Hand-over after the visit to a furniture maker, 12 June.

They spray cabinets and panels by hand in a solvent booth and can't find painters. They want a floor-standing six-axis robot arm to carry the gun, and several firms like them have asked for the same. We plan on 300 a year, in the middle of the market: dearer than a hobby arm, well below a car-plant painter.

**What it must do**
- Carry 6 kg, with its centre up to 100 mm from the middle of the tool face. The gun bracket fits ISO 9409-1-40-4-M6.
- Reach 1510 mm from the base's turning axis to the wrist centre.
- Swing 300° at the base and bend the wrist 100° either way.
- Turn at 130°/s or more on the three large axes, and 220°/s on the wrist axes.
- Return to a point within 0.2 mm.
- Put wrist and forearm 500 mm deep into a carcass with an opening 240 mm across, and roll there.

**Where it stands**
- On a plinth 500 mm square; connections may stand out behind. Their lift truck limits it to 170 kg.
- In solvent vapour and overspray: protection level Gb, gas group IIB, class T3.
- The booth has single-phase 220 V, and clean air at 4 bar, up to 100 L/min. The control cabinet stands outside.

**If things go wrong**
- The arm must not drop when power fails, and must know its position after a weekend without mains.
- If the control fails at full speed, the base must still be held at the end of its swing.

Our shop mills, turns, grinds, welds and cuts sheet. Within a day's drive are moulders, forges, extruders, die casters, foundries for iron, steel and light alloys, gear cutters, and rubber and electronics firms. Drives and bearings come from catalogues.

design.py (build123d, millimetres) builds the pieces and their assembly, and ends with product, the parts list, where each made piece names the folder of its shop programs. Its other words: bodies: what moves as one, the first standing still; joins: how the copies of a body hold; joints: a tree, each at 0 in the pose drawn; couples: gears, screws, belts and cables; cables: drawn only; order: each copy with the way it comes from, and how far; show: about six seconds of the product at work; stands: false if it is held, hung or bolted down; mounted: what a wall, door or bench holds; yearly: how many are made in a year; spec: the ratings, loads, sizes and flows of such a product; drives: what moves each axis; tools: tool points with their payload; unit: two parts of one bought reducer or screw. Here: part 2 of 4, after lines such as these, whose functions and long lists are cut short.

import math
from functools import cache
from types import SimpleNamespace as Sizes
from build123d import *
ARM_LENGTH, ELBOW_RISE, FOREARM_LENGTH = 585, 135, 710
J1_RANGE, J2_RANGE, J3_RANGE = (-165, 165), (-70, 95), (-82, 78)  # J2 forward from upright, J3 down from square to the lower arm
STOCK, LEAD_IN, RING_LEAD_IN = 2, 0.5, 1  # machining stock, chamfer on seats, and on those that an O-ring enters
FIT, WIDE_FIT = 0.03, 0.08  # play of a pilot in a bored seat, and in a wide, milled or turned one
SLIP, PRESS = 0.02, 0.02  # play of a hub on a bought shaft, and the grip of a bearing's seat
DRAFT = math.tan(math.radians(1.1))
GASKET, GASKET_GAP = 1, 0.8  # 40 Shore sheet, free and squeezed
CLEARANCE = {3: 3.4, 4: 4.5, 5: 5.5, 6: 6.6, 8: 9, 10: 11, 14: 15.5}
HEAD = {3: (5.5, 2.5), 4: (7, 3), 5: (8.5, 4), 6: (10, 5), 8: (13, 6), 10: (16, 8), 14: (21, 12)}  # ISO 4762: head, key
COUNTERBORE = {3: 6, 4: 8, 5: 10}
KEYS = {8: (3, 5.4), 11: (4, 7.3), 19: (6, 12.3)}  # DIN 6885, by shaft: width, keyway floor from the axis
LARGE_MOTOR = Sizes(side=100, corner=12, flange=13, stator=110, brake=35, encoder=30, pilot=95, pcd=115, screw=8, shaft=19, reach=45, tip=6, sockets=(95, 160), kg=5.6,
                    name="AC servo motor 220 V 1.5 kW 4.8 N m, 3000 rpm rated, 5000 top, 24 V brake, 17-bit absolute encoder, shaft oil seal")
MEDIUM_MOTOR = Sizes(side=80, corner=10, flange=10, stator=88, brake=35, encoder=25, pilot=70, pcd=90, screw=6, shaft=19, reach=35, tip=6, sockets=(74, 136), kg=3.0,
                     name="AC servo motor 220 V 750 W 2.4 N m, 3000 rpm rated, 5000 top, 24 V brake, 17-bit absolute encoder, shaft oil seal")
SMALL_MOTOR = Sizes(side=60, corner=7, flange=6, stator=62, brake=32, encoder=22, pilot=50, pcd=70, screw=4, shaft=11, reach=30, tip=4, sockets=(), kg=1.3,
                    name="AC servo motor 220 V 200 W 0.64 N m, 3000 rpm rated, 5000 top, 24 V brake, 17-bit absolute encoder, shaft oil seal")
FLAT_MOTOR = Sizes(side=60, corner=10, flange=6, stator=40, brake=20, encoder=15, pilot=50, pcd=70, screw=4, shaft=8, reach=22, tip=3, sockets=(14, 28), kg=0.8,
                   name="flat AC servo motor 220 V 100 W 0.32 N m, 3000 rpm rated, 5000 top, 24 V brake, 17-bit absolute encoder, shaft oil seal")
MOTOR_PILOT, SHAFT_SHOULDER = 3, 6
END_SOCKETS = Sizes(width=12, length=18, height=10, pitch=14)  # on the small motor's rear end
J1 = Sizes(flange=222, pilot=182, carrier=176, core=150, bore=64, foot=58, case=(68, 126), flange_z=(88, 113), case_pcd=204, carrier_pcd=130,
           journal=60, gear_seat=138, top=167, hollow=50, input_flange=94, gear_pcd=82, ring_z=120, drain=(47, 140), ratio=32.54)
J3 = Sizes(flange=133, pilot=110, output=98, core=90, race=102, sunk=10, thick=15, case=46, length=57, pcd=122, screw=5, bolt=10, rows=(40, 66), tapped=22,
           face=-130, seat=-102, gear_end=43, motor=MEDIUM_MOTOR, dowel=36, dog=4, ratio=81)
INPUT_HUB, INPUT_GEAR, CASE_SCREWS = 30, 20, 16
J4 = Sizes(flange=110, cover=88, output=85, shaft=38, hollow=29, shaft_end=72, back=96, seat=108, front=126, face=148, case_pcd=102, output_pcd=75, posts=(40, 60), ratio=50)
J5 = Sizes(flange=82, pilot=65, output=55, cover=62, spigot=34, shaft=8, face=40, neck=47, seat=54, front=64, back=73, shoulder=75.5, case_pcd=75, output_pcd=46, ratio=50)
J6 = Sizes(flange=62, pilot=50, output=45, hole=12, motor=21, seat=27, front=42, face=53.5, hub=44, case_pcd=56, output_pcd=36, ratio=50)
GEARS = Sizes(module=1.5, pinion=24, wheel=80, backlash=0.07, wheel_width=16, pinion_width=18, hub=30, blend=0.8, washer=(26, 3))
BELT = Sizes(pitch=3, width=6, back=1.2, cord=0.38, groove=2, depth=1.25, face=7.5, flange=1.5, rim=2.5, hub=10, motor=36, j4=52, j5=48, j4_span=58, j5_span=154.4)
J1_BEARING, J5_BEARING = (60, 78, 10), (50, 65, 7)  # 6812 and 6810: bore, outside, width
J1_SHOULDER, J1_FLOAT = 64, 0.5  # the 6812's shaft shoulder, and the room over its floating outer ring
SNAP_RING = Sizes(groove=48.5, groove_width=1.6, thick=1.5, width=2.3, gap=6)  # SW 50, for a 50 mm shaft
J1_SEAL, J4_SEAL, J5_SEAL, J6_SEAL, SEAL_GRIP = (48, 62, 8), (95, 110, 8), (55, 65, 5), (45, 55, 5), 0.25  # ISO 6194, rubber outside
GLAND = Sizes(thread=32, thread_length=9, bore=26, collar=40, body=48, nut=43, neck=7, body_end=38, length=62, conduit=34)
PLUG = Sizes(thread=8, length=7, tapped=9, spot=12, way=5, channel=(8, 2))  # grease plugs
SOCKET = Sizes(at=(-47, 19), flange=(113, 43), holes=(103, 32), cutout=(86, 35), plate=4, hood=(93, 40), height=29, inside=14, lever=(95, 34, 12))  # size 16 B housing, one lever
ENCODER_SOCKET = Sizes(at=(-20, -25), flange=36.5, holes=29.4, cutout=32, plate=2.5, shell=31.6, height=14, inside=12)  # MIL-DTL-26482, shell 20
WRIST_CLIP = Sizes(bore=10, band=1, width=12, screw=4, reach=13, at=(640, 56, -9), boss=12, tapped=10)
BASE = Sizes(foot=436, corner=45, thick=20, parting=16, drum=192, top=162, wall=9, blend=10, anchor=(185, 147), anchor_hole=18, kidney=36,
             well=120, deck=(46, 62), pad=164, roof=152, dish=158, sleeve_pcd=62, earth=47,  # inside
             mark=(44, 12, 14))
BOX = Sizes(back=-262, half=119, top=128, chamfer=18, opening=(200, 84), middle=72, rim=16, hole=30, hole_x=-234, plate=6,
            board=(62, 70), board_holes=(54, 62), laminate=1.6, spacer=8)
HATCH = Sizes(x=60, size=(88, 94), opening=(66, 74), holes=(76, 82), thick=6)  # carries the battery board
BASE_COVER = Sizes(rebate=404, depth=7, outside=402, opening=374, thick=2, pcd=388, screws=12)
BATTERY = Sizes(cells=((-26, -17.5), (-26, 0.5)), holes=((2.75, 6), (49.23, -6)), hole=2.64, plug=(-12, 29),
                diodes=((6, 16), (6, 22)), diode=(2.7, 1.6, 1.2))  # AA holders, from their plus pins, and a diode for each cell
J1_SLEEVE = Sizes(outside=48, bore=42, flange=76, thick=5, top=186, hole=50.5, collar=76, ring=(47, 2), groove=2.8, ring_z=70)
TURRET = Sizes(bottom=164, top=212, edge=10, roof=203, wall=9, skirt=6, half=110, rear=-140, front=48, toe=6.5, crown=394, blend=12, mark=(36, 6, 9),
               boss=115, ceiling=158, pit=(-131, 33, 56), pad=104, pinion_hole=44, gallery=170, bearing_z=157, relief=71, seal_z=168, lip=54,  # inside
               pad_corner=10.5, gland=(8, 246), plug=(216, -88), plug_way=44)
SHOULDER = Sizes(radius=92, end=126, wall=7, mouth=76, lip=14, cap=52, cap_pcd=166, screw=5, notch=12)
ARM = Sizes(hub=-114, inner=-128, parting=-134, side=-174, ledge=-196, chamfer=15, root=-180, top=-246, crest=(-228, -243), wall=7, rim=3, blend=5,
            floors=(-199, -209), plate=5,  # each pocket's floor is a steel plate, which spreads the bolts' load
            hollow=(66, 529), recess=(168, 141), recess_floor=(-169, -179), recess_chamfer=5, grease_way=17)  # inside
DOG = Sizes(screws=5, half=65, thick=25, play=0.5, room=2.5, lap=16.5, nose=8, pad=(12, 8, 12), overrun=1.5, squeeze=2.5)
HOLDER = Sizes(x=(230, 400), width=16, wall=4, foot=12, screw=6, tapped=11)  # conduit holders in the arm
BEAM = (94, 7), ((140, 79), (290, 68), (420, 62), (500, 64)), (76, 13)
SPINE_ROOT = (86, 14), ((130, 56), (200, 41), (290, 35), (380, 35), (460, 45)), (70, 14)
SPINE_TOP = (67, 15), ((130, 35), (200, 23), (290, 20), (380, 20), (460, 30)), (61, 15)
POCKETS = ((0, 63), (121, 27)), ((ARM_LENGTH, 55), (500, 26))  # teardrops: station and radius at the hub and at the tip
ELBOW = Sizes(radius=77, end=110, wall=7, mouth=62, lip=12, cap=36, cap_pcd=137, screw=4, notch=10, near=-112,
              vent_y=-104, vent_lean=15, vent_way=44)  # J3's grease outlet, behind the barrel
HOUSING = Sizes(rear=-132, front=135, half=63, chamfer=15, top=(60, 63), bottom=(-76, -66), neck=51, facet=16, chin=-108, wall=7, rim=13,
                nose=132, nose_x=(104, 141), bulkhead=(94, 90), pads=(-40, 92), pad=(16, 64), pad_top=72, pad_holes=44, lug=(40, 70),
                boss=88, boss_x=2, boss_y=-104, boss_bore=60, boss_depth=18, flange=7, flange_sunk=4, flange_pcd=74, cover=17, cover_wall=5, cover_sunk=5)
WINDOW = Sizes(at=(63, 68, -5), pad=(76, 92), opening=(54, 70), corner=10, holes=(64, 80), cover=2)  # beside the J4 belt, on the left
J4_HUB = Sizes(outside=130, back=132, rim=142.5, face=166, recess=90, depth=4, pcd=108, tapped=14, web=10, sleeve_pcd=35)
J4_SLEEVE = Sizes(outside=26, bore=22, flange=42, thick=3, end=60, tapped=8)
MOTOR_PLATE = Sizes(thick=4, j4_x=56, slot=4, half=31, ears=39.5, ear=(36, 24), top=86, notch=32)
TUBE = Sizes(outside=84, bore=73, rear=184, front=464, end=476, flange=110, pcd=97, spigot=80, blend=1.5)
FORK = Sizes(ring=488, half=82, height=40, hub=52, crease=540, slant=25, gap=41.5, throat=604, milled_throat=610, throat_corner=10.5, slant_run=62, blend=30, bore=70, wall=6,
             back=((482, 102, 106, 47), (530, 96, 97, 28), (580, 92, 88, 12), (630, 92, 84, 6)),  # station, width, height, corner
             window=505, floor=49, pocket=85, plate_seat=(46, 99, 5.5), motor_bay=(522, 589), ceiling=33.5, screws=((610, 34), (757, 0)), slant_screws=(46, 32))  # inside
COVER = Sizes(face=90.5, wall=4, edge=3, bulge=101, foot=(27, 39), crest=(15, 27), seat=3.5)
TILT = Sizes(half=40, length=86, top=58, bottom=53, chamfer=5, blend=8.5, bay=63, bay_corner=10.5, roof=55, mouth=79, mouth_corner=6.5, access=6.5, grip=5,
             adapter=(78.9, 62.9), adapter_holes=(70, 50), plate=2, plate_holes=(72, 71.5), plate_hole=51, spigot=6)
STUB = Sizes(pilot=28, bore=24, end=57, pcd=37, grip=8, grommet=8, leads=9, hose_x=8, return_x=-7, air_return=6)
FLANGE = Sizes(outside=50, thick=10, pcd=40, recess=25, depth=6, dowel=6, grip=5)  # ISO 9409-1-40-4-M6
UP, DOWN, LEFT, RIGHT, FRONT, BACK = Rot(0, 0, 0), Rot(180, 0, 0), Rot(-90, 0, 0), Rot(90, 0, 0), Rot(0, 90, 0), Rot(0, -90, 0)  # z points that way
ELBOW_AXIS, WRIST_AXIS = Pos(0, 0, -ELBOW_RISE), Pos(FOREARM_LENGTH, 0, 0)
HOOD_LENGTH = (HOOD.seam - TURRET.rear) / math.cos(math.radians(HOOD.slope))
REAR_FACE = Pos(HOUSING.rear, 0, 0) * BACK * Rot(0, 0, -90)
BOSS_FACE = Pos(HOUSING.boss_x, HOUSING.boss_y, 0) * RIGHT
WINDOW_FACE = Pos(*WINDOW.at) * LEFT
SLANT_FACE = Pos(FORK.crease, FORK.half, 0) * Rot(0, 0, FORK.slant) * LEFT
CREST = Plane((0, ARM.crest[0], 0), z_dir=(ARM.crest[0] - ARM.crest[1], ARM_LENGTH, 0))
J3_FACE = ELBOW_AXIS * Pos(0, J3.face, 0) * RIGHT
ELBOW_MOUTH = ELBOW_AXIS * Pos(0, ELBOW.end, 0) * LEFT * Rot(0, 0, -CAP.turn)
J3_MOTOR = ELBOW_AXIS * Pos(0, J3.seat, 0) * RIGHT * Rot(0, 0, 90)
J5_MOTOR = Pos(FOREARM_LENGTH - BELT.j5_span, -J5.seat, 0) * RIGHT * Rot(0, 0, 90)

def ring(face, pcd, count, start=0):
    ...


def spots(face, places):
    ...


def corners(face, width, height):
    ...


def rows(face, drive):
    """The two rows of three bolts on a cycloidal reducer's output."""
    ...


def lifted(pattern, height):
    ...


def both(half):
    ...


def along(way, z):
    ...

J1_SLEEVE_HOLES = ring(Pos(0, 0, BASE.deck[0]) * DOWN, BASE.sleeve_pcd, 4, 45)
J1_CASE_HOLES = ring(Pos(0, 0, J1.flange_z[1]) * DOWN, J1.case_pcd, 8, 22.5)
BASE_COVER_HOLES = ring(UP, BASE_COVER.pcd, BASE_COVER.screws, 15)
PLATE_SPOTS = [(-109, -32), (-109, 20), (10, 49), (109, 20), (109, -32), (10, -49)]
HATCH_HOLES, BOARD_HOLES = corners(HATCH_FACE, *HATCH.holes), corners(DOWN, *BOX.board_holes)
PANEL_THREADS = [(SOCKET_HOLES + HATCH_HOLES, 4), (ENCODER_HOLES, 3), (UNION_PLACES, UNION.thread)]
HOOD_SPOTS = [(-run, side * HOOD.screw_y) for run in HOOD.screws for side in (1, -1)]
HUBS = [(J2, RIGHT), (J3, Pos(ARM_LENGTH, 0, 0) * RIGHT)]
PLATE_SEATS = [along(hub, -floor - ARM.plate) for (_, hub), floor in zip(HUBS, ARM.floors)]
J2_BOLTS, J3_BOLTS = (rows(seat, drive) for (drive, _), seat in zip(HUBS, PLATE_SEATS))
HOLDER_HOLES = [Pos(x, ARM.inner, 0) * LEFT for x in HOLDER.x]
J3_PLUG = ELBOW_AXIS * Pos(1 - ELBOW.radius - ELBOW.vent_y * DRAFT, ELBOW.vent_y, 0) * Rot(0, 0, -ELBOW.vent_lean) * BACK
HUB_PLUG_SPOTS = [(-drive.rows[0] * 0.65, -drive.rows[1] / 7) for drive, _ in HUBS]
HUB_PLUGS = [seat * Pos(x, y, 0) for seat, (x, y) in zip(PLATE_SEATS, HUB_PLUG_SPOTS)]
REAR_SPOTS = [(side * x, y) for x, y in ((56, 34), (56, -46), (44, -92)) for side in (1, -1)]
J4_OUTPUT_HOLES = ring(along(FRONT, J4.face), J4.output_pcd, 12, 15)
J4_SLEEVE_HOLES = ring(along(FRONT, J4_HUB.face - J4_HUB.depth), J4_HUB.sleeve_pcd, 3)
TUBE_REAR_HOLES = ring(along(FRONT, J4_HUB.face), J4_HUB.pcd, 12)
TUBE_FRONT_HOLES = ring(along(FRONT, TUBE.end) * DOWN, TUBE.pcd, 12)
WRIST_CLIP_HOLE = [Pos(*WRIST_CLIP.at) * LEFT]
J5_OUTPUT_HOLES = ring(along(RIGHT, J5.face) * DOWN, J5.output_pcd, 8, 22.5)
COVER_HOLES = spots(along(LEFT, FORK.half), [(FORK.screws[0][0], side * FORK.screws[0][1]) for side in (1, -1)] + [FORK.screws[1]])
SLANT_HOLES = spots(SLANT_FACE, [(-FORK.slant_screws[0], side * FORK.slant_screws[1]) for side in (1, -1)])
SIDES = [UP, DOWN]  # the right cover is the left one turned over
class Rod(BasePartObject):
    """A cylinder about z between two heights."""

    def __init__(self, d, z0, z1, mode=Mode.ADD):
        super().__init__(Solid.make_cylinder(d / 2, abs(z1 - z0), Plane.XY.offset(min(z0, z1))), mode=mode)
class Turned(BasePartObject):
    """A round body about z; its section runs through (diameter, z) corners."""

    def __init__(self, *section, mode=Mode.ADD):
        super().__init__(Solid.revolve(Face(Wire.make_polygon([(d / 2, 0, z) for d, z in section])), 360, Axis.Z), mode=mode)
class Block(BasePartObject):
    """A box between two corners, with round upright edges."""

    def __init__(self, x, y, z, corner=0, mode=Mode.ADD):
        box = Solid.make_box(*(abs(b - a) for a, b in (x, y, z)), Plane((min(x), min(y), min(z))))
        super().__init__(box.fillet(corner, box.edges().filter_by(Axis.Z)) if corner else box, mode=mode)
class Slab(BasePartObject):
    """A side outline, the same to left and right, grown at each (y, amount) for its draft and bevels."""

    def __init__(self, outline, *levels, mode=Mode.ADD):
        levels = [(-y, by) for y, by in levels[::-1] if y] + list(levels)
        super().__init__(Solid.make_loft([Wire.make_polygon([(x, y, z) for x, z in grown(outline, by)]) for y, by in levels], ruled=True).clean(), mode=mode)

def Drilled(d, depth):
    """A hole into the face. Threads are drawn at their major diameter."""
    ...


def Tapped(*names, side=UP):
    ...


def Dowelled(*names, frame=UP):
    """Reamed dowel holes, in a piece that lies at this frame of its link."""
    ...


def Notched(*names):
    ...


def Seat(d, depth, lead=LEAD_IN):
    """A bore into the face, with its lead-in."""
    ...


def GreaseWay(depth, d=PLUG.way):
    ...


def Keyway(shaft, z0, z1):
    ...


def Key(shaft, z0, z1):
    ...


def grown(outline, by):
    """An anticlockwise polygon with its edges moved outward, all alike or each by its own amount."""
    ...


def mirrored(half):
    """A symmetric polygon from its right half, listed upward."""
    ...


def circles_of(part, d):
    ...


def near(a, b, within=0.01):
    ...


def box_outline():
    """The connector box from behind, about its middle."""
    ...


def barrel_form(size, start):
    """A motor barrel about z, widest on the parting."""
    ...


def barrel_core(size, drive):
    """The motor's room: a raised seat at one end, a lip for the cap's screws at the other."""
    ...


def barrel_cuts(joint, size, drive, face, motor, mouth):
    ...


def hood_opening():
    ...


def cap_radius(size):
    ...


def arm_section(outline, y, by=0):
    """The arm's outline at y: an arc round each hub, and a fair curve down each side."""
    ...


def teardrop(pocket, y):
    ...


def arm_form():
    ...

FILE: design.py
@cache
def arm_core():
    """The cable way through the arm and the two pockets that it opens into, with their prints."""
    wall = ARM.wall
    with BuildPart() as core:
        loft([arm_section(BEAM, ARM.inner - wall, -wall), arm_section(BEAM, ARM.side + 2, -wall - 1), arm_section(BEAM, ARM.ledge + wall, -wall - ARM.chamfer + 2)], ruled=True)
        loft([arm_section(SPINE_ROOT, ARM.root, -wall), arm_section(SPINE_TOP, ARM.top, -wall)], ruled=True)
        split(bisect_by=CREST.offset(wall))
        split(bisect_by=Plane.YZ.offset(ARM.hollow[0]))
        split(bisect_by=Plane.YZ.offset(ARM.hollow[1]), keep=Keep.BOTTOM)
        for (drive, hub), recess, floor in zip(HUBS, ARM.recess, ARM.floors):
            with Locations(hub):
                Turned((0, 0), (recess + 2 * wall, 0), (recess + 2 * wall, -ARM.side), (drive.output + 22, -floor + STOCK), (0, -floor + STOCK), mode=Mode.SUBTRACT)
        for pocket, floor in zip(POCKETS, ARM.floors):
            extrude(teardrop(pocket, floor - STOCK), amount=70)
    return core.part


def sector(inner, outer, half, back=0):
    """A piece of a ring about z, centred on x. Its ends are radial at the half angle, or set back from there."""
    far, angle = 3 * outer, math.radians(half)
    with BuildSketch() as shape:
        Circle(outer)
        Circle(inner, mode=Mode.SUBTRACT)
        with Locations((back / math.sin(angle), 0)):
            Polygon(*((far * math.cos(a), far * math.sin(a)) for a in (-angle, 0, angle)), (0, 0), align=None, mode=Mode.INTERSECT)
    return shape.sketch


def dog_turn(drive):
    return Rot(0, 0, 360 * drive.dog / CASE_SCREWS)


def arm_recess(k):
    """The room for a reducer in a hub, with its print, and the stop lug that stands in it."""
    (drive, hub), recess, floor, (low, high) = HUBS[k], ARM.recess[k], -ARM.recess_floor[k], (J2_RANGE, J3_RANGE)[k]
    midway = 90 + (low + high) / 2 * (1 if k else -1)  # where the arm points in the middle of the range, seen from the dog's link
    lug = sector(drive.pilot / 2 + 2, recess / 2 + 2, 180 - DOG.half - (high - low) / 2 - DOG.overrun)
    with BuildPart() as room:
        with Locations(hub):
            Turned((0, -ARM.hub - 25), (recess, -ARM.hub - 25), (recess, floor - ARM.recess_chamfer), (recess - 2 * ARM.recess_chamfer, floor), (drive.output - 8, floor),
                   (drive.output - 10, drive.length - drive.face - STOCK), (0, drive.length - drive.face - STOCK))
        start = drive.thick + DOG.thick - DOG.lap - drive.face
        extrude(along(hub, start) * dog_turn(drive) * Rot(0, 0, 180 - midway) * lug, amount=floor - start + 1, dir=Plane(hub).z_dir, mode=Mode.SUBTRACT)
    return room.part


def make_lower_arm():
    with BuildPart() as arm:
        add(arm_form())
        add(arm_core(), mode=Mode.SUBTRACT)
        split(bisect_by=Plane.XZ.offset(-ARM.hub))
        for k, ((drive, hub), pocket, seat, bolts) in enumerate(zip(HUBS, POCKETS, PLATE_SEATS, (J2_BOLTS, J3_BOLTS))):
            add(arm_recess(k), mode=Mode.SUBTRACT)
            mouth = -ARM.recess_floor[k]
            with Locations(along(hub, mouth) * DOWN):
                Seat(drive.output, drive.length - drive.face - mouth)
            with Locations(seat):
                Rod(2 * pocket[0][1] - 2, 0, ARM.plate + 5, Mode.SUBTRACT)
            with Locations(*bolts):
                Drilled(CLEARANCE[drive.bolt], 25)
            with BuildSketch(Plane(along(hub, drive.length - drive.face))):  # leads the grease to the reducer's open middle
                SlotArc(Edge.make_line((0, 0), HUB_PLUG_SPOTS[k]), PLUG.channel[0])
            extrude(amount=PLUG.channel[1], mode=Mode.SUBTRACT)
        with Locations(*HUB_PLUGS):
            GreaseWay(ARM.grease_way)
        with Locations(*HOLDER_HOLES):
            Drilled(CLEARANCE[HOLDER.screw], ARM.wall)
        Dowelled("J2 output", "J3 output")
        Notched("J2 on the arm", "J3 on the arm")
    return arm.part


def load_plate(k):
    """Lies under a hub's six bolts, with a hole over the grease plug."""
    drive = HUBS[k][0]
    with BuildPart() as plate:
        with BuildSketch():
            Circle(POCKETS[k][0][1] - 1.5)
            with Locations(*rows(UP, drive)):
                Circle(CLEARANCE[drive.bolt] / 2, mode=Mode.SUBTRACT)
            with Locations(HUB_PLUG_SPOTS[k]):
                Circle(PLUG.thread / 2 + 1, mode=Mode.SUBTRACT)
        extrude(amount=ARM.plate)
    return plate.part


def make_j2_load_plate():
    return load_plate(0)


def make_j3_load_plate():
    return load_plate(1)


def dog_holes(drive):
    return ring(along(UP, DOG.thick), drive.pcd, CASE_SCREWS, -360 * (DOG.screws // 2) / CASE_SCREWS)[:DOG.screws]


def stop_dog(k):
    drive = HUBS[k][0]
    inner, outer = drive.pilot / 2 + DOG.play, ARM.recess[k] / 2 - DOG.room
    with BuildPart() as dog:
        extrude(sector(inner, outer, DOG.half, DOG.pad[2]), amount=DOG.thick, dir=(0, 0, 1))
        extrude(along(UP, DOG.thick) * sector(inner, outer, DOG.half - DOG.squeeze), amount=DOG.nose, dir=(0, 0, -1))
        with Locations(*dog_holes(drive)):
            Drilled(CLEARANCE[drive.screw], DOG.thick)
    return dog.part


def make_j2_stop_dog():
    return stop_dog(0)


def make_j3_stop_dog():
    return stop_dog(1)


def pad_places(drive):
    """On the dog's ends, with z against the way that the lug comes."""
    return [Rot(0, 0, side * DOG.half) * Pos(drive.pcd / 2 + DOG.play, -side * DOG.pad[2], DOG.thick - DOG.lap + DOG.pad[1] / 2) * end for side, end in ((1, LEFT), (-1, RIGHT))]


# ---------------------------------------------------------------- elbow
def housing_outlines():
    """The gear box and the neck under it, from the side."""
    rear, (top0, top1), (low0, low1) = HOUSING.rear - STOCK, HOUSING.top, HOUSING.bottom
    box = [(rear, low0), (HOUSING.front, low1), (HOUSING.front, top1), (rear, top0)]
    neck = [(rear, HOUSING.chin), (-45, -ELBOW_RISE - 58), (66, -ELBOW_RISE - 32), (HOUSING.front + 2, -56), (HOUSING.front - 10, -20), (rear, -20)]
    return box, neck


def rear_outline(by=0):
    """The housing's rear face, seen from behind."""
    half, neck, cut, top, low = HOUSING.half, HOUSING.neck, HOUSING.chamfer, HOUSING.top[0], HOUSING.bottom[0]
    return grown(mirrored([(neck, HOUSING.chin), (neck, low + cut - half + neck), (half, low + cut), (half, top - cut), (half - cut, top)]), by)


@cache
def elbow_form():
    box, neck = housing_outlines()
    half, cut, facet = HOUSING.half, HOUSING.chamfer, HOUSING.facet
    with BuildPart() as form:
        Slab(box, (0, (half - cut) * DRAFT), (half - cut, 0), (half, (-cut, -cut * 0.6, -cut, -cut * DRAFT)))
        rise = facet * DRAFT
        Slab(neck, (0, (half - cut) * DRAFT), (HOUSING.neck - facet, (half - cut - HOUSING.neck + facet) * DRAFT), (HOUSING.neck, (-rise, -rise, -facet, -facet, -rise, -0.1)))
        with Locations(FRONT):
            x0, x1 = HOUSING.nose_x
            Turned((0, x0 - 20), (HOUSING.nose - 14, x0 - 20), (HOUSING.nose, x0 + 16), (HOUSING.nose, x1 + 3 * STOCK), (0, x1 + 3 * STOCK))
        with Locations(Pos(HOUSING.nose_x[1] + STOCK, 0, 0)):
            Slab([(0, -70), (20, -70), (20, 70), (0, 70)], (0, (0, 0, 0, -70 * DRAFT)), (70, 0), mode=Mode.SUBTRACT)
        with Locations(ELBOW_AXIS * LEFT):
            barrel_form(ELBOW, ELBOW.near - STOCK)
            Turned((0, J3.face - STOCK), (J3.flange + 3, J3.face - STOCK), (J3.flange + 4, ELBOW.near), (0, ELBOW.near))
        with Locations(BOSS_FACE):
            Turned((0, STOCK), (HOUSING.boss, STOCK), (HOUSING.boss + 3, -55), (0, -55))
        for x in HOUSING.pads:  # valve pads
            long, wide = HOUSING.pad
            Slab([(x - long / 2, 50), (x + long / 2, 50), (x + long / 2, HOUSING.pad_top + STOCK), (x - long / 2, HOUSING.pad_top + STOCK)], (0, wide / 2 * DRAFT), (wide / 2, 0))
        (wide, top), x0, x1 = HOUSING.lug, HOUSING.pads[1], HOUSING.nose_x[1] + STOCK  # from the front pad to the seam
        Slab([(x0, 50), (x1, 50), (x1, top), (x0, top)], (0, wide / 2 * DRAFT), (wide / 2, 0))
        extrude(Plane(WINDOW_FACE).offset(-8) * rounded(*WINDOW.pad, 6), amount=8 + STOCK, taper=1.5)
    return form.part

@cache
def elbow_core():
    """The rooms of the J3 and J4 drives, with their prints."""
    box, neck = housing_outlines()
    wall, half, cut = HOUSING.wall, HOUSING.half, HOUSING.chamfer
    lip, (bulkhead, hole) = HOUSING.rim + STOCK, HOUSING.bulkhead
    with BuildPart() as core:
        front = bulkhead - HOUSING.front
        Slab(box, (half - cut - 3, (-wall, front, -wall, -lip)), (half - wall, (-cut - 3, front, -cut - 3, -lip)))
        with BuildPart() as under:
            Slab(neck, (HOUSING.neck - HOUSING.facet - 3, (-wall, -wall, -wall, -wall, -wall, -lip)),
                 (HOUSING.neck - wall, (-wall, -wall, -HOUSING.facet - 3, -HOUSING.facet - 3, -wall, -lip)))
            with Locations(FRONT):
                Rod(J4.flange + 2 * wall + 2, bulkhead, HOUSING.front + 10, Mode.SUBTRACT)
        with BuildSketch(Plane(REAR_FACE).offset(30)):
            Polygon(*rear_outline(-HOUSING.rim), align=None)
        extrude(amount=-50)
        with Locations(FRONT):
            Turned((0, bulkhead - 5), (hole, bulkhead - 5), (hole, J4.seat + STOCK), (J4.flange - 5, J4.seat + STOCK), (J4.flange - 5, HOUSING.front + 35), (0, HOUSING.front + 35))
        with Locations(BOSS_FACE):
            Turned((0, 25), (HOUSING.boss_bore - 5, 25), (HOUSING.boss_bore - 5, -12), (HOUSING.boss - 2 * wall, -18), (HOUSING.boss - 2 * wall, -55), (0, -55))
        with Locations(ELBOW_AXIS * LEFT):
            barrel_core(ELBOW, J3)
        with Locations(J3_PLUG):
            Rod(2 * PLUG.thread, -24, 0, Mode.SUBTRACT)
        with Locations(WINDOW_FACE):
            Block(*(both(size / 2) for size in WINDOW.opening), (-16, 22), WINDOW.corner)
    return core.part


def make_elbow_housing():
    with BuildPart() as housing:
        add(elbow_form())
        add(elbow_core(), mode=Mode.SUBTRACT)
        split(bisect_by=Plane(REAR_FACE), keep=Keep.BOTTOM)
        split(bisect_by=Plane.YZ.offset(HOUSING.nose_x[1]), keep=Keep.BOTTOM)
        split(bisect_by=Plane.XY.offset(HOUSING.pad_top), keep=Keep.BOTTOM)
        with Locations(ELBOW_AXIS * RIGHT):
            Turned((J3.flange, -ELBOW.near), (2 * ELBOW.radius + 4, -ELBOW.near), (2 * ELBOW.radius + 4, 10 - J3.face), (0, 10 - J3.face), (0, -J3.face), (J3.flange, -J3.face), mode=Mode.SUBTRACT)
        barrel_cuts("J3", ELBOW, J3, J3_FACE, J3_MOTOR, ELBOW_MOUTH)
        with Locations(J3_PLUG):
            Rod(PLUG.thread, 0, 5, Mode.SUBTRACT)
            GreaseWay(ELBOW.vent_way)
        with Locations(WINDOW_FACE):
            Block(*(both(size / 2 + 1) for size in WINDOW.pad), (0, 5), mode=Mode.SUBTRACT)
        with Locations(along(FRONT, HOUSING.nose_x[1])):
            Seat(J4.flange, HOUSING.nose_x[1] - J4.seat)
        with Locations(BOSS_FACE):
            Rod(HOUSING.boss + 4, 0, 5, Mode.SUBTRACT)
            Seat(HOUSING.boss_bore, HOUSING.boss_depth)
        Tapped("J4 case", "conduit flange", "elbow cover", "belt cover", "valve pads")
        Dowelled("J3 case", "J4 case")
        Notched("J3 on the elbow", "J4 on the elbow")
    return housing.part


@cache
def elbow_cover_form():
    with BuildPart() as form:
        with BuildSketch(Plane.XY.offset(-STOCK)):
            Polygon(*rear_outline(0.3), align=None)
        with BuildSketch(Plane.XY.offset(HOUSING.cover)):
            Polygon(*rear_outline(-0.4), align=None)
        loft(ruled=True)
        chamfer(form.edges().group_by(Axis.Z)[-1], 2)
    return form.part


@cache
def elbow_cover_core():
    with BuildPart() as core:
        with BuildSketch(Plane.XY.offset(HOUSING.cover - HOUSING.cover_wall)) as room:
            Polygon(*rear_outline(-HOUSING.cover_wall - 1), align=None)
            with Locations(*REAR_SPOTS):
                Circle(7, mode=Mode.SUBTRACT)
        extrude(amount=-30)
    return core.part


def make_elbow_cover():
    with BuildPart() as cover:
        add(elbow_cover_form())
        add(elbow_cover_core(), mode=Mode.SUBTRACT)
        split(bisect_by=Plane.XY)
        with Locations(*spots(Pos(0, 0, HOUSING.cover), REAR_SPOTS)):
            Drilled(COUNTERBORE[4], HOUSING.cover_sunk)
            Drilled(CLEARANCE[4], HOUSING.cover)
    return cover.part


# ---------------------------------------------------------------- forearm and wrist
@cache
def tube_form():
    """Cast lying down, so the flanges' faces lean by their draft."""
    start, end, lean, dome = J4_HUB.face - J4_HUB.depth, TUBE.end + MOTOR_PILOT + 1, 2, 6
    rear, middle, front = (d + 2 * STOCK for d in (J4_HUB.outside, TUBE.outside, TUBE.flange))
    with BuildPart() as form:
        with Locations(FRONT):
            Turned((0, start - dome), (rear, start), (rear, TUBE.rear + STOCK), (middle, TUBE.rear + STOCK + lean), (middle, TUBE.front - STOCK - lean), (front, TUBE.front - STOCK),
                   (front, end), (0, end + dome))
    return form.part


def tube_section():
    start, end, big, small = J4_HUB.face - J4_HUB.depth + 1, TUBE.end + MOTOR_PILOT, J4_HUB.recess - WIDE_FIT, TUBE.spigot - FIT
    return [(TUBE.bore, start), (big - 1, start), (big, start + LEAD_IN), (big, J4_HUB.face), (J4_HUB.outside - 1, J4_HUB.face), (J4_HUB.outside, J4_HUB.face + LEAD_IN),
            (J4_HUB.outside, TUBE.rear - 1), (J4_HUB.outside - 2, TUBE.rear), (TUBE.outside, TUBE.rear), (TUBE.outside, TUBE.front), (TUBE.flange - 2, TUBE.front),
            (TUBE.flange, TUBE.front + 1), (TUBE.flange, TUBE.end - LEAD_IN), (TUBE.flange - 1, TUBE.end), (small, TUBE.end), (small, end - LEAD_IN), (small - 1, end), (TUBE.bore, end)]


def make_forearm_tube():
    with BuildPart() as tube:
        with Locations(FRONT):
            Turned(*tube_section())
        fillet(circles_of(tube, TUBE.outside), TUBE.blend)
        with Locations(*lifted(TUBE_REAR_HOLES, TUBE.rear - J4_HUB.face)):
            Drilled(CLEARANCE[6], TUBE.rear - J4_HUB.face)
        with Locations(*lifted(TUBE_FRONT_HOLES, TUBE.end - TUBE.front)):
            Drilled(CLEARANCE[5], TUBE.end - TUBE.front)
        Dowelled("Tube rear", "Tube front")
    return tube.part


def keyhole(start, half, radius, blend):
    """A strip that runs into a circle about J5: the outline of cheeks, covers and their bulge."""
    with BuildSketch() as shape:
        with Locations((FOREARM_LENGTH, 0)):
            Circle(radius)
            Rectangle(FOREARM_LENGTH - start, 2 * half, align=(Align.MAX, Align.CENTER))
        fillet([v for v in shape.vertices() if start + 1 < v.X < FOREARM_LENGTH and near(abs(v.Y), half)], blend)
    return shape.sketch


def wrist_plan(out):
    """The left cheek's outer faces seen from above, moved out by so much: flat, then slanting in to the ring."""
    run = FORK.crease - FORK.ring + 30
    half = [(FORK.ring - 30, -10), (FOREARM_LENGTH + 70, -10), (FOREARM_LENGTH + 70, FORK.half), (FORK.crease, FORK.half), (FORK.ring - 30, FORK.half - run * math.tan(math.radians(FORK.slant)))]
    return grown(half, (0, 0, out, out, 0))


@cache
def fork_form():
    lean = math.degrees(math.atan(DRAFT))
    plan = [(x, y) for x, y in wrist_plan(STOCK + 1)[2:4]] + [(FORK.ring - 1, FORK.half + STOCK + 1.3 - (FORK.crease - FORK.ring + 1) * math.tan(math.radians(FORK.slant)))]
    with BuildPart() as form:
        extrude(Plane.XZ * keyhole(FORK.ring - 5, FORK.height, FORK.hub, FORK.blend), amount=FORK.half + 10, both=True)
        with BuildSketch() as outside:
            Polygon(*plan, *((x, -y) for x, y in plan[::-1]), align=None)
        extrude(amount=FORK.hub + 5, both=True, taper=lean, mode=Mode.INTERSECT)
        loft([Plane.YZ.offset(x) * rounded(wide, high, corner) for x, wide, high, corner in FORK.back])
        with Locations(FRONT):
            Turned((0, TUBE.end - STOCK - 1.5), (TUBE.flange + 0.4, TUBE.end - STOCK), (TUBE.flange + 0.4, FORK.ring + 1), (0, FORK.ring + 1))
        throat = [(-60, 32), (-24, 1), (0, 0), (24, 1), (60, 32)]  # height, and how far it is cut back there
        loft([Pos(FORK.throat + 100 - back, 0, z) * rounded(200, 2 * (FORK.gap - STOCK - 1 + abs(z) * DRAFT), 16) for z, back in throat], ruled=True, mode=Mode.SUBTRACT)
    return form.part


def rounded(width, height, corner):
    with BuildSketch() as shape:
        RectangleRounded(width, height, corner)
    return shape.sketch


def fork_window():
    """The opening in a cheek, seen from the side."""
    with BuildSketch() as window:
        add(keyhole(FORK.window, FORK.height - FORK.wall, FORK.pocket / 2 - STOCK, 10))
        fillet(window.vertices().group_by(Axis.X)[0], 8)
        with Locations(*[(FORK.screws[0][0], side * (FORK.screws[0][1] + 1)) for side in (1, -1)]):
            Circle(7, mode=Mode.SUBTRACT)
    return window.sketch


@cache
def fork_core():
    """The motor bay, the belt and cable pockets and the J5 bores, with their prints."""
    x0, x1 = FORK.motor_bay
    with BuildPart() as core:
        for side in SIDES:
            extrude(Plane(side * along(LEFT, FORK.floor)) * fork_window(), amount=FORK.half + 25 - FORK.floor)
            with Locations(side * WRIST_AXIS * LEFT):
                Rod(FORK.pocket + 4, FORK.floor - 1, J5.seat + STOCK, Mode.SUBTRACT)
                Rod(J5.pilot - 6, FORK.gap - 8, J5.seat + 5)
        Block((x0, x1), both(FORK.floor + 1), both(FORK.ceiling))
        Block((FORK.window - 10, x0 + 10), (8 - FORK.floor, FORK.floor + 2), both(FORK.ceiling - 7), 5)
        with Locations(FRONT):
            Rod(FORK.bore, TUBE.end - 30, x0 + 1)
        for pad in ((x0 - 24, x0), (x1, x1 + 13)):  # for the motor plate
            Block(pad, (-J5.seat - STOCK, 9 - FORK.floor), both(MOTOR_PLATE.ear[0] / 2 + 1), mode=Mode.SUBTRACT)
        with Locations(*WRIST_CLIP_HOLE):
            Rod(WRIST_CLIP.boss, -WRIST_CLIP.tapped, STOCK, Mode.SUBTRACT)
    return core.part


def make_fork():
    with BuildPart() as fork:
        add(fork_form())
        add(fork_core(), mode=Mode.SUBTRACT)
        split(bisect_by=Plane.YZ.offset(TUBE.end))
        with Locations(along(FRONT, TUBE.end) * DOWN):
            Seat(TUBE.spigot, MOTOR_PILOT + 1)
        Block((FORK.milled_throat, FOREARM_LENGTH + 90), both(FORK.gap), both(60), FORK.throat_corner, mode=Mode.SUBTRACT)
        for side in SIDES:
            with Locations(side * along(LEFT, FORK.half)):
                Block((FORK.crease - 10, FOREARM_LENGTH + 60), both(60), (0, 10), mode=Mode.SUBTRACT)
            with Locations(side * SLANT_FACE):
                Block((-FORK.slant_run, 10), both(60), (0, 10), mode=Mode.SUBTRACT)
            with Locations(side * WRIST_AXIS * along(LEFT, J5.seat)):
                Rod(FORK.pocket, 0, 40, Mode.SUBTRACT)
                Seat(J5.pilot + SLIP, 20)
            Tapped("wrist cover", "cover tip", side=side)
        with Locations(J5_MOTOR):
            width, length, corner = FORK.plate_seat
            Block(both(width / 2), both(length / 2), (0, 5), corner, mode=Mode.SUBTRACT)
        with Locations(*WRIST_CLIP_HOLE):
            Rod(WRIST_CLIP.boss + 2, 0, 5, Mode.SUBTRACT)
        Tapped("tube", "J5 case", "J5 plate", "wrist clip")
        Dowelled("Tube front", "J5 case")
        Notched("J5 on the fork")
    return fork.part


def cover_solid(y0, inset):
    """The cover's outside, or with an inset the room in it, from y0 outward."""
    face, top = COVER.face - inset, COVER.bulge - inset
    with BuildPart() as part:
        rim = inset * 1.5
        low, high = (Plane(along(LEFT, y)) * keyhole(FORK.ring + 1 + 4 * inset + lean, FORK.height + 0.4 - rim - lean, FORK.hub + 0.4 - rim - lean, FORK.blend + rim + lean)
                     for y, lean in ((y0, 0), (face + 1, 0 if inset else (face + 1 - y0) * DRAFT)))
        loft([low, high], ruled=True)
        with BuildSketch():
            Polygon(*wrist_plan(face - FORK.half), align=None)
        extrude(amount=60, both=True, mode=Mode.INTERSECT)
        if not inset:
            tops = [f for f in part.faces() if f.normal_at().Y > 0.8]
            fillet([e for f in tops for e in f.edges() if sum(e in g.edges() for g in tops) == 1], COVER.edge)
        with BuildPart() as bulge:
            (w0, r0), (w1, r1), shift = COVER.foot, COVER.crest, inset * 0.4
            loft([Plane(along(LEFT, y)) * keyhole(FORK.crease - 5, w - shift, r - shift, 14) for y, w, r in ((face - 1, w0 + 1, r0 + 1), (top, w1, r1))], ruled=True)
            fillet([e for e in bulge.faces().sort_by(Axis.Y)[-1].edges() if e.center().X > FORK.crease], 8)
            split(bisect_by=Plane(SLANT_FACE).offset(face - FORK.half), keep=Keep.BOTTOM)
    return part.part


@cache
def cover_form():
    return cover_solid(FORK.half - 30, 0)


@cache
def cover_core():
    """All that lies under the cover, and its print."""
    with BuildPart() as core:
        add(cover_solid(FORK.half - 30, COVER.wall))
        with Locations(*COVER_HOLES):
            Rod(13, -10, 20, Mode.SUBTRACT)
        with BuildSketch():
            Polygon(*wrist_plan(GASKET_GAP - STOCK), align=None)
        extrude(amount=70, both=True)
        split(bisect_by=Plane.XZ.offset(40 - FORK.half), keep=Keep.BOTTOM)
    return core.part


def make_wrist_cover():
    with BuildPart() as cover:
        add(cover_form())
        add(cover_core(), mode=Mode.SUBTRACT)
        with BuildSketch():
            Polygon(*wrist_plan(GASKET_GAP), align=None)
        extrude(amount=70, both=True, mode=Mode.SUBTRACT)
        with Locations(*lifted(COVER_HOLES + SLANT_HOLES, GASKET_GAP + COVER.seat)):
            Rod(COUNTERBORE[4], 0, 10, Mode.SUBTRACT)
            Drilled(CLEARANCE[4], COVER.seat)
    return cover.part


def tilt_outline():
    with BuildSketch() as outline:
        Circle(FORK.hub)
        with Locations((0, (TILT.top - TILT.bottom) / 2)):
            Rectangle(TILT.length, TILT.top + TILT.bottom)
        fillet([v for v in outline.vertices() if near(abs(v.X), TILT.length / 2) and abs(v.Y) < TILT.bottom - 1], TILT.blend)
    return outline.sketch


def make_tilt_body():
    with BuildPart() as body:
        extrude(Plane.XZ * tilt_outline(), amount=TILT.half, both=True)
        chamfer(body.edges().group_by(Axis.Z)[-1], TILT.chamfer)
        split(bisect_by=Plane.XY.offset(-TILT.bottom))
        # inside
        Block(both(TILT.bay / 2), both(TILT.bay / 2), (-TILT.bottom, TILT.roof), TILT.bay_corner, mode=Mode.SUBTRACT)
        Block(both(TILT.mouth / 2), both(TILT.bay / 2), (-TILT.bottom, -J6.motor), TILT.mouth_corner, mode=Mode.SUBTRACT)
        with Locations(along(RIGHT, TILT.half)):
            Seat(J5.spigot, 10)
        with Locations(*lifted(J5_OUTPUT_HOLES, TILT.grip)):
            Rod(COUNTERBORE[3], 0, TILT.bay_corner, Mode.SUBTRACT)
            Rod(TILT.access, TILT.half, 2 * TILT.half, Mode.SUBTRACT)  # for the driver; the stub covers them
            Drilled(CLEARANCE[3], TILT.grip)
        with Locations(along(LEFT, TILT.half)):
            Seat(STUB.pilot, TILT.half)
        Tapped("J5 stub", "J6 adapter", "bottom plate")
        Dowelled("J5 output")
        Notched("J5 on the tilt body")
    return body.part


# ---------------------------------------------------------------- gears and pulleys
def gear_outline(teeth):
    """Involute teeth, 20 degrees; the first stands on x."""
    module, pressure = GEARS.module, math.radians(20)
    pitch = module * teeth / 2
    base, root, tip = pitch * math.cos(pressure), pitch - 1.25 * module, pitch + module

    def involute(angle):
        return math.tan(angle) - angle

    def half_tooth(radius):
        return (math.pi * module - GEARS.backlash * 2) / (4 * pitch) + involute(pressure) - involute(math.acos(min(base / radius, 1)))

    radii = [root + (tip - root) * k / 5 for k in range(6)]
    flanks = [[[Vector(r * math.cos(turn + side * half_tooth(r)), r * math.sin(turn + side * half_tooth(r))) for r in radii] for side in (-1, 1)]
              for turn in (2 * math.pi * k / teeth for k in range(teeth))]
    edges = []
    for (rising, falling), (following, _) in zip(flanks, flanks[1:] + flanks[:1]):
        edges += [Edge.make_spline(rising), Edge.make_line(rising[-1], falling[-1]), Edge.make_spline(falling[::-1]), Edge.make_line(falling[0], following[0])]
    return Face(Wire(edges))


PINION_END = LARGE_MOTOR.reach + 0.5
GEAR_GRIP, GEAR_COLLAR = GEARS.wheel_width - 5.5, (J1_SHOULDER, TURRET.bearing_z - J1.gear_seat)


def make_j1_pinion():
    with BuildPart() as pinion:
        extrude(Plane.XY.offset(PINION_END) * gear_outline(GEARS.pinion), amount=-GEARS.pinion_width)
        Rod(GEARS.hub, SHAFT_SHOULDER, PINION_END - GEARS.pinion_width)
        fillet(circles_of(pinion, GEARS.hub)[-1], GEARS.blend)
        with Locations(along(UP, SHAFT_SHOULDER) * DOWN):
            Seat(LARGE_MOTOR.shaft + SLIP, PINION_END)
        Keyway(LARGE_MOTOR.shaft, 0, PINION_END)
    return pinion.part


def make_j1_centre_gear():
    with BuildPart() as gear:
        extrude(gear_outline(GEARS.wheel), amount=GEARS.wheel_width)
        Rod(GEAR_COLLAR[0], GEARS.wheel_width, GEAR_COLLAR[1])
        fillet(circles_of(gear, GEAR_COLLAR[0])[0], GEARS.blend)
        with Locations(DOWN):
            Seat(J1.journal + PRESS + SLIP, GEAR_COLLAR[1])
        with Locations(*ring(along(UP, GEAR_GRIP), J1.gear_pcd, 6)):
            Rod(COUNTERBORE[5], 0, GEARS.wheel_width - GEAR_GRIP, Mode.SUBTRACT)
            Drilled(CLEARANCE[5], GEAR_GRIP)
    return gear.part


def pulley_diameter(teeth):
    return teeth * BELT.pitch / math.pi - 2 * BELT.cord


PULLEYS = {"motor": Sizes(teeth=BELT.motor, shaft=SMALL_MOTOR.shaft, hub=26, length=BELT.hub, keyed=True, tip=KEYS[SMALL_MOTOR.shaft][1] - 0.3, screw=6),
           "j4": Sizes(teeth=BELT.j4, shaft=J4.shaft, hub=49, length=BELT.hub, keyed=False, tip=J4.shaft / 2 - 0.5, screw=6),
           "j5": Sizes(teeth=BELT.j5, shaft=J5.shaft, hub=0, length=0, keyed=True)}


def pulley(size):
    """A 3M timing pulley: hub, flange and teeth follow each other along z."""
    outside, start = pulley_diameter(size.teeth), size.length + BELT.flange
    with BuildPart() as wheel:
        with BuildSketch(Plane.XY.offset(start)):
            Circle(outside / 2)
            with PolarLocations(outside / 2 - BELT.depth + 2, size.teeth):
                SlotOverall(4, BELT.groove, mode=Mode.SUBTRACT)
        extrude(amount=BELT.face)
        Rod(outside + 2 * BELT.rim, size.length, start)
        if size.hub:
            Rod(size.hub, 0, size.length)
            with Locations(set_screw_place(size) * Pos(0, 0, size.hub / 2 - size.tip)):
                Drilled(4, (size.hub - size.shaft) / 2 + 1)
        with Locations(along(UP, start + BELT.face)):
            Seat(size.shaft + SLIP, start + BELT.face)
        if size.keyed:
            Keyway(size.shaft, 0, start + BELT.face)
    return wheel.part


def set_screw_place(size):
    """Where the set screw's tip bears on the key or flat."""
    return Pos(size.tip, 0, size.length / 2) * FRONT


def make_motor_pulley():
    return pulley(PULLEYS["motor"])


def make_j4_pulley():
    return pulley(PULLEYS["j4"])


def make_j5_pulley():
    return pulley(PULLEYS["j5"])


def washer(outside, bore, thick):
    with BuildPart() as disc:
        with BuildSketch():
            Circle(outside / 2)
            Circle(bore / 2, mode=Mode.SUBTRACT)
        extrude(amount=thick)
    return disc.part


def make_pinion_washer():
    return washer(GEARS.washer[0], CLEARANCE[LARGE_MOTOR.tip], GEARS.washer[1])


def make_pulley_flange():
    return washer(round(pulley_diameter(BELT.j5) + 2 * BELT.rim), CLEARANCE[3], BELT.flange)


# ---------------------------------------------------------------- turned pieces
def j1_sleeve_section():
    low, high, outside, pilot = BASE.deck[0] - J1_SLEEVE.thick, J1_SLEEVE.top, J1_SLEEVE.outside - FIT, J1.hollow - FIT
    return [(J1_SLEEVE.bore + 3, low), (J1_SLEEVE.flange, low), (J1_SLEEVE.flange, BASE.deck[0]), (pilot, BASE.deck[0]), (pilot, J1_SLEEVE.collar - 2), (outside, J1_SLEEVE.collar),
            (outside, high - 3), (outside - 2, high), (J1_SLEEVE.bore + 2, high), (J1_SLEEVE.bore, high - 1), (J1_SLEEVE.bore, low + 1.5)]


def make_j1_sleeve():
    """Keeps the cables off the centre gear, and the grease in the reducer."""
    root, (low, high) = J1_SLEEVE.ring[0], (J1_SLEEVE.ring_z + side for side in both(J1_SLEEVE.groove / 2))
    with BuildPart() as sleeve:
        Turned(*j1_sleeve_section())
        Turned((root, low), (J1.hollow, low), (J1.hollow, high), (root, high), mode=Mode.SUBTRACT)
        with Locations(*lifted(J1_SLEEVE_HOLES, J1_SLEEVE.thick)):
            Drilled(CLEARANCE[5], J1_SLEEVE.thick)
    return sleeve.part


def conduit_flange_section():
    spigot = HOUSING.boss_bore - 0.1
    return [(GLAND.thread, -MOTOR_PILOT), (spigot - 1, -MOTOR_PILOT), (spigot, LEAD_IN - MOTOR_PILOT), (spigot, 0), (HOUSING.boss, 0),
            (HOUSING.boss, HOUSING.flange - 1), (HOUSING.boss - 2, HOUSING.flange), (GLAND.thread, HOUSING.flange)]


def make_conduit_flange():
    with BuildPart() as flange:
        Turned(*conduit_flange_section())
        with Locations(*ring(along(UP, HOUSING.flange), HOUSING.flange_pcd, 4)):
            Drilled(COUNTERBORE[4], HOUSING.flange_sunk)
            Drilled(CLEARANCE[4], HOUSING.flange)
    return flange.part


def j4_hub_section():
    hub, track = J4_HUB, J4_SEAL[0]
    return [(J4_SLEEVE.outside, J4.face), (J4.output, J4.face), (J4.output, hub.back + LEAD_IN), (J4.output + 1, hub.back), (track - 1, hub.back), (track, hub.back + 1),
            (track, hub.rim), (hub.outside - 1, hub.rim), (hub.outside, hub.rim + LEAD_IN), (hub.outside, hub.face - LEAD_IN), (hub.outside - 1, hub.face),
            (hub.recess + 1, hub.face), (hub.recess, hub.face - LEAD_IN), (hub.recess, hub.face - hub.depth), (J4_SLEEVE.outside, hub.face - hub.depth)]


def make_j4_hub():
    with BuildPart() as hub:
        with Locations(FRONT):
            Turned(*j4_hub_section())
        with Locations(*lifted(J4_OUTPUT_HOLES, J4_HUB.web)):
            Rod(COUNTERBORE[4], 0, J4_HUB.depth, Mode.SUBTRACT)
            Drilled(CLEARANCE[4], J4_HUB.web)
        with Locations(*TUBE_REAR_HOLES):
            Drilled(6, J4_HUB.tapped)
        with Locations(*J4_SLEEVE_HOLES):
            Drilled(3, J4_SLEEVE.tapped)
        Dowelled("J4 output", "Tube rear")
        Notched("J4 on the hub")
    return hub.part


def j4_sleeve_section():
    seat, outside = J4_HUB.face - J4_HUB.depth, J4_SLEEVE.outside - 0.1
    return [(J4_SLEEVE.bore + 1, J4_SLEEVE.end), (outside - 1, J4_SLEEVE.end), (outside, J4_SLEEVE.end + LEAD_IN), (outside, seat), (J4_SLEEVE.flange, seat),
            (J4_SLEEVE.flange, seat + J4_SLEEVE.thick), (J4_SLEEVE.bore, seat + J4_SLEEVE.thick), (J4_SLEEVE.bore, J4_SLEEVE.end + LEAD_IN)]


def make_j4_sleeve():
    """Keeps the wrist's cables off the fast hollow shaft."""
    with BuildPart() as sleeve:
        with Locations(FRONT):
            Turned(*j4_sleeve_section())
        with Locations(*lifted(J4_SLEEVE_HOLES, J4_SLEEVE.thick)):
            Drilled(CLEARANCE[3], J4_SLEEVE.thick)
    return sleeve.part


def stub_section():
    tip, step, back = TILT.half - MOTOR_PILOT, J5.seat - J5_BEARING[2], STUB.end
    pilot, track, journal = STUB.pilot - FIT, J5_SEAL[0], J5_BEARING[0] + PRESS / 2
    return [(STUB.bore, tip), (pilot - 1, tip), (pilot, tip + LEAD_IN), (pilot, TILT.half), (track - 1, TILT.half), (track, TILT.half + 1), (track, step),
            (journal, step), (journal, back - LEAD_IN), (journal - 1, back), (STUB.bore + 2, back), (STUB.bore, back - 1)]


STUB_BACK_HOLES = ring(along(UP, STUB.end), STUB.pcd, 4, 45)
STUB_GROOVE = J5.seat, J5.seat + SNAP_RING.groove_width


def make_j5_stub():
    """The tilt body's left journal. Its bearing is held by a snap ring and floats in the cheek, and the J6 cables come in through its bore."""
    start, finish = STUB_GROOVE
    with BuildPart() as stub:
        Turned(*stub_section())
        Turned((SNAP_RING.groove, start), (J5_SEAL[0], start), (J5_SEAL[0], finish), (SNAP_RING.groove, finish), mode=Mode.SUBTRACT)
        with Locations(*STUB_BACK_HOLES):
            Drilled(COUNTERBORE[4], STUB.end - TILT.half - STUB.grip)
            Drilled(CLEARANCE[4], STUB.end - TILT.half)
    return stub.part


def tool_flange_section():
    spigot, floor = J6.hole - FIT, FLANGE.thick - FLANGE.depth
    return [(0, -2), (spigot - 1, -2), (spigot, LEAD_IN - 2), (spigot, 0), (FLANGE.outside - 1, 0), (FLANGE.outside, LEAD_IN), (FLANGE.outside, FLANGE.thick - LEAD_IN),
            (FLANGE.outside - 1, FLANGE.thick), (FLANGE.recess + 1, FLANGE.thick), (FLANGE.recess, FLANGE.thick - LEAD_IN), (FLANGE.recess, floor), (0, floor)]


TOOL_HOLES, TOOL_DOWEL = ring(along(UP, FLANGE.thick), FLANGE.pcd, 4, 45), ring(along(UP, FLANGE.thick), FLANGE.pcd, 1)


def make_tool_flange():
    """ISO 9409-1-40-4-M6."""
    with BuildPart() as flange:
        Turned(*tool_flange_section())
        with Locations(*TOOL_HOLES, *TOOL_DOWEL):
            Drilled(FLANGE.dowel, FLANGE.thick)
        with Locations(*ring(along(UP, FLANGE.grip), J6.output_pcd, 8, 22.5)):
            Rod(COUNTERBORE[3], 0, FLANGE.thick, Mode.SUBTRACT)
            Drilled(CLEARANCE[3], FLANGE.grip)
        Dowelled("J6 output", frame=along(DOWN, J6.face))
        Notched("J6 on the flange")
    return flange.part


# ---------------------------------------------------------------- plates, gaskets and board
def make_j6_adapter():
    """Motor on one side, reducer on the other."""
    thick = J6.seat - J6.motor
    top = along(UP, thick)
    with BuildPart() as adapter:
        with BuildSketch():
            RectangleRounded(*TILT.adapter, TILT.mouth_corner + 0.5)
        extrude(amount=thick)
        with Locations(top):
            Seat(J6.pilot, thick)
        with Locations(*corners(top, *TILT.adapter_holes)):
            Drilled(CLEARANCE[4], thick)
        with Locations(*ring(top, FLAT_MOTOR.pcd, 4, 45)):
            Drilled(4, thick)
        with Locations(*ring(top, J6.case_pcd, 6)):
            Drilled(3, thick)
        Dowelled("J6 case", frame=along(DOWN, J6.motor))
    return adapter.part

def make_bottom_plate():
    """Its spigot centres it in the tilt body, and holds the J6 seal."""
    with BuildPart() as plate:
        Block(both(TILT.length / 2), both(TILT.half), (0, TILT.plate), 2)
        Block(*(both(size / 2) for size in TILT.adapter), (-TILT.spigot, 0), TILT.mouth_corner + 0.5)
        with Locations(along(DOWN, TILT.spigot)):
            Seat(J6_SEAL[1], J6_SEAL[2])
            Drilled(TILT.plate_hole, TILT.spigot + TILT.plate)
        with Locations(*corners(along(UP, TILT.plate), *TILT.plate_holes)):
            Drilled(CLEARANCE[3], TILT.plate)
        Notched("J6 on the plate")
    return plate.part


PLATE_MOTOR_HOLES = ring(along(UP, MOTOR_PLATE.thick), SMALL_MOTOR.pcd, 4, 45)


def motor_plate(outline, slots):
    """Slots along y let the motor slide to tension its belt."""
    with BuildPart() as plate:
        with BuildSketch() as shape:
            Polygon(*mirrored(outline), align=None)
            fillet(shape.vertices(), 2)
            Circle(SMALL_MOTOR.pilot / 2 + 0.05, mode=Mode.SUBTRACT)
            with Locations(*slots):
                SlotCenterToCenter(MOTOR_PLATE.slot, CLEARANCE[4], rotation=90, mode=Mode.SUBTRACT)
        extrude(amount=MOTOR_PLATE.thick)
        with Locations(*PLATE_MOTOR_HOLES):
            Drilled(4, MOTOR_PLATE.thick)
    return plate.part


def make_j4_motor_plate():
    half, wide, notch, top = MOTOR_PLATE.half, J4.posts[1] / 2 + 7, MOTOR_PLATE.notch / 2, MOTOR_PLATE.top
    outline = [(half, -half), (half, half - 8), (wide, half), (wide, top), (notch, top), (notch, BELT.j4_span - notch)]
    return motor_plate(outline, corners(Pos(0, BELT.j4_span, 0), *J4.posts[::-1]))


def make_j5_motor_plate():
    half, ear, end = MOTOR_PLATE.half, MOTOR_PLATE.ear[0] / 2, MOTOR_PLATE.ears + 7.5
    return motor_plate([(ear, -end), (ear, -half), (half, -half), (half, half), (ear, half), (ear, end)], corners(UP, MOTOR_PLATE.ear[1], 2 * MOTOR_PLATE.ears))


def make_connector_panel():
    with BuildPart() as plate:
        with BuildSketch() as shape:
            Polygon(*box_outline(), align=None)
            fillet(shape.vertices(), 3)
            with Locations(*PLATE_SPOTS):
                Circle(CLEARANCE[5] / 2, mode=Mode.SUBTRACT)
            # openings
            with Locations(SOCKET.at):
                RectangleRounded(*SOCKET.cutout, 3, mode=Mode.SUBTRACT)
            with Locations(ENCODER_SOCKET.at):
                Circle(ENCODER_SOCKET.cutout / 2, mode=Mode.SUBTRACT)
            with Locations((HATCH.x, 0)):
                RectangleRounded(*HATCH.opening, 3, mode=Mode.SUBTRACT)
        extrude(amount=BOX.plate)
        for places, thread in PANEL_THREADS:
            with Locations(*places):
                Drilled(thread, BOX.plate)
    return plate.part


def cover_plate(outline, holes, thick):
    """A flat cover for M4 screws."""
    with BuildPart() as plate:
        with BuildSketch():
            add(outline)
            with Locations(*holes):
                Circle(CLEARANCE[4] / 2, mode=Mode.SUBTRACT)
        extrude(amount=thick)
    return plate.part


def make_battery_hatch():
    with BuildPart() as hatch:
        add(cover_plate(rounded(*HATCH.size, 5), corners(UP, *HATCH.holes), HATCH.thick))
        with Locations(*BOARD_HOLES):
            Drilled(3, HATCH.thick)
    return hatch.part


def make_base_cover():
    return cover_plate(round_face(BASE_COVER.outside), BASE_COVER_HOLES, BASE_COVER.thick)


def make_belt_cover():
    return cover_plate(rounded(*WINDOW.pad, 6), corners(UP, *WINDOW.holes), WINDOW.cover)


def make_battery_board():
    """Keeps the encoders' turn counts while the power is off."""
    with BuildPart() as board:
        with BuildSketch():
            RectangleRounded(*BOX.board, 2)
            with Locations(*corners(UP, *BOX.board_holes)):
                Circle(1.6, mode=Mode.SUBTRACT)
            with Locations(*BATTERY.cells), Locations(*BATTERY.holes):
                Circle(BATTERY.hole / 2, mode=Mode.SUBTRACT)
        extrude(amount=BOX.laminate)
    return board.part


def gasket(outside, inside, holes, screw):
    """Drawn at its free thickness, in the middle of the gap that squeezes it."""
    with BuildPart() as part:
        with BuildSketch(Plane.XY.offset((GASKET_GAP - GASKET) / 2)):
            add(outside)
            add(inside, mode=Mode.SUBTRACT)
            with Locations(*holes):
                Circle(CLEARANCE[screw] / 2, mode=Mode.SUBTRACT)
        extrude(amount=GASKET)
    return part.part


def polygon_face(outline):
    return Face(Wire.make_polygon(outline))


def round_face(d):
    return Face(Wire.make_circle(d / 2))


def make_base_gasket():
    return gasket(round_face(BASE_COVER.outside), round_face(BASE_COVER.opening), BASE_COVER_HOLES, 4)


def make_hatch_gasket():
    return gasket(rounded(*HATCH.size, 5), rounded(*HATCH.opening, 3), corners(UP, *HATCH.holes), 4)


def make_belt_gasket():
    return gasket(rounded(*WINDOW.pad, 6), rounded(*WINDOW.opening, WINDOW.corner), corners(UP, *WINDOW.holes), 4)


def make_bottom_gasket():
    return gasket(rounded(TILT.length, 2 * TILT.half, 2), rounded(TILT.mouth, TILT.bay, TILT.mouth_corner), corners(UP, *TILT.plate_holes), 3)


def make_panel_gasket():
    return gasket(polygon_face(box_outline()), rounded(*BOX.opening, 8), PLATE_SPOTS, 5)


def make_hood_gasket():
    return gasket(Pos(-HOOD_LENGTH / 2, 0) * rounded(HOOD_LENGTH - 7, 2 * TURRET.half - 1, 4), hood_opening(), HOOD_SPOTS, 5)


def cap_gasket(size):
    return gasket(round_face(2 * cap_radius(size)), round_face(2 * size.mouth + 0.4), ring(UP, size.cap_pcd, 3), size.screw)


def make_shoulder_gasket():
    return cap_gasket(SHOULDER)


def make_elbow_gasket():
    return cap_gasket(ELBOW)


def make_cover_gasket():
    return gasket(polygon_face(rear_outline()), polygon_face(rear_outline(-HOUSING.rim)), REAR_SPOTS, 4)


def wrist_gasket_flat():
    """Laid flat about the crease, x along the arm."""
    stretch = (FORK.crease - FORK.ring - 1) * (1 / math.cos(math.radians(FORK.slant)) - 1)
    with BuildSketch() as flat:
        add(keyhole(FORK.ring + 1 - stretch, FORK.height, FORK.hub, FORK.blend))
        add(keyhole(FORK.window - 3, FORK.height - FORK.wall, FORK.pocket / 2, 10), mode=Mode.SUBTRACT)
        places = [(hole.position.X, hole.position.Z) for hole in COVER_HOLES]
        with Locations(*[(x, z - math.copysign(1, z)) for x, z in places[:2]]):
            Circle(5)
        with Locations(*places, *[(FORK.crease - FORK.slant_screws[0], side * FORK.slant_screws[1]) for side in (1, -1)]):
            Circle(CLEARANCE[4] / 2, mode=Mode.SUBTRACT)
    return flat.sketch


def make_wrist_gasket():
    flat, low = Pos(-FORK.crease, 0) * wrist_gasket_flat(), (GASKET_GAP - GASKET) / 2
    mitre = Plane(Pos(FORK.crease, FORK.half, 0) * Rot(0, 0, FORK.slant / 2) * FRONT)
    with BuildPart() as part:
        for face, keep in ((Pos(FORK.crease, FORK.half, 0) * LEFT, Keep.TOP), (SLANT_FACE, Keep.BOTTOM)):
            with BuildPart():
                extrude(Plane(face).offset(low) * flat, amount=GASKET, dir=Plane(face).z_dir)
                split(bisect_by=mitre, keep=keep)
    return part.part


# ---------------------------------------------------------------- bought: motors
def motor_sockets(motor, z0, z1):
    """The keyed power and encoder sockets that lie on this stretch of the motor."""
    for z in motor.sockets:
        if z0 < z < z1:
            Block(both(7), (motor.side / 4 + 3, motor.side / 2), (-z - 6, -z + 6), 2)


def socket_mouth(motor, k):
    """z points into a motor's power (0) or encoder (1) socket."""
    if motor.sockets:
        return Pos(0, motor.side / 2, -motor.sockets[k]) * RIGHT
    return Pos(both(END_SOCKETS.pitch / 2)[k], END_SOCKETS.length / 2, -motor.stator - motor.brake - motor.encoder - END_SOCKETS.height / 2) * RIGHT


@cache
def motor_part(side, flat, part):
    motor = {100: LARGE_MOTOR, 80: MEDIUM_MOTOR, 60: FLAT_MOTOR if flat else SMALL_MOTOR}[side]
    journal, core, brake_end = motor.shaft + 4, motor.side / 2, motor.stator + motor.brake
    length = brake_end + motor.encoder
    with BuildPart() as unit:
        if part == "stator":
            Block(both(motor.side / 2 - 4), both(motor.side / 2 - 4), (-motor.stator, -motor.flange))
            with Locations(*ring(UP, motor.pcd + 10, 4, 45)):
                Rod(HEAD[motor.screw][0] + 13, -motor.stator, 0, Mode.SUBTRACT)
            Block(both(motor.side / 2), both(motor.side / 2), (-motor.flange, 0), motor.corner)
            Turned((0, 0), (motor.pilot - FIT, 0), (motor.pilot - FIT, MOTOR_PILOT - LEAD_IN), (motor.pilot - 1, MOTOR_PILOT), (0, MOTOR_PILOT))
            motor_sockets(motor, 0, motor.stator)
            with Locations(*ring(UP, motor.pcd, 4, 45)):
                Drilled(CLEARANCE[motor.screw], motor.flange)
            Rod(journal + 0.05, -motor.stator, MOTOR_PILOT, Mode.SUBTRACT)
            Rod(core + 0.8, 8 - motor.stator, -8, Mode.SUBTRACT)
        elif part == "rotor":
            Rod(journal, -brake_end - 6, SHAFT_SHOULDER)
            Rod(core, 8.1 - motor.stator, -8.1)
            Turned((0, 0), (motor.shaft, 0), (motor.shaft, motor.reach - LEAD_IN), (motor.shaft - 1, motor.reach), (0, motor.reach))
            Key(motor.shaft, motor.reach * 0.4, motor.reach - 2)
            with Locations(along(UP, motor.reach)):
                Drilled(motor.tip, 3 * motor.tip)
        elif part == "brake":
            Turned((journal + 0.2, -brake_end), (motor.pcd - HEAD[motor.screw][0] - 12, -brake_end), (motor.pcd - HEAD[motor.screw][0] - 12, -motor.stator), (journal + 0.2, -motor.stator))
        else:
            Rod(0.6 * motor.side, -length, -brake_end)
            fillet(unit.edges().group_by(Axis.Z)[0], 3)
            motor_sockets(motor, brake_end, length)
            if not motor.sockets:
                with Locations(socket_mouth(motor, 0), socket_mouth(motor, 1)):
                    Block(both(END_SOCKETS.width / 2), (-END_SOCKETS.height / 2, END_SOCKETS.height / 2 + 1), (0, END_SOCKETS.length), 1)
            Rod(journal + 0.2, -brake_end - 7, -brake_end, Mode.SUBTRACT)
    return unit.part


def servo(motor, part):
    return motor_part(motor.side, motor is FLAT_MOTOR, part)


# ---------------------------------------------------------------- bought: reducers
# Each has the mounting and mass of its size class
def revolved(*section, holes=(), d=0, depth=0, dowel=None, frame=UP):
    with BuildPart() as part:
        Turned(*section)
        if holes:
            with Locations(*holes):
                Drilled(d, depth)
        if dowel:
            Dowelled(dowel, frame=frame)
    return part.part


def hoop(bore, outside, z0, z1):
    return revolved((bore, z0), (outside, z0), (outside, z1), (bore, z1))


J1_RACE, J1_RACES = J1.core + 20, ((J1.case[0], J1.case[0] + 14), (J1.case[1] - 16, J1.case[1] - 2))
J1_CARRIER_THREADS = ring(along(UP, J1.foot) * DOWN, J1.carrier_pcd, 9)


def make_j1_case():
    (z0, z1), (f0, f1), pilot, groove = J1.case, J1.flange_z, J1.pilot - WIDE_FIT, J1.pilot - 5
    return revolved((pilot, z0), (pilot, f0), (J1.flange, f0), (J1.flange, f1), (pilot, f1), (pilot, J1.ring_z - 2), (groove, J1.ring_z - 2), (groove, J1.ring_z + 2),
                    (pilot, J1.ring_z + 2), (pilot, z1 - LEAD_IN), (pilot - 1, z1), (J1_RACE, z1), (J1_RACE, J1_RACES[1][0]), (J1.core + 1, J1_RACES[1][0]),
                    (J1.core + 1, J1_RACES[0][1]), (J1_RACE, J1_RACES[0][1]), (J1_RACE, z0), holes=lifted(J1_CASE_HOLES, f1 - f0), d=CLEARANCE[10], depth=f1 - f0, dowel="J1 case")
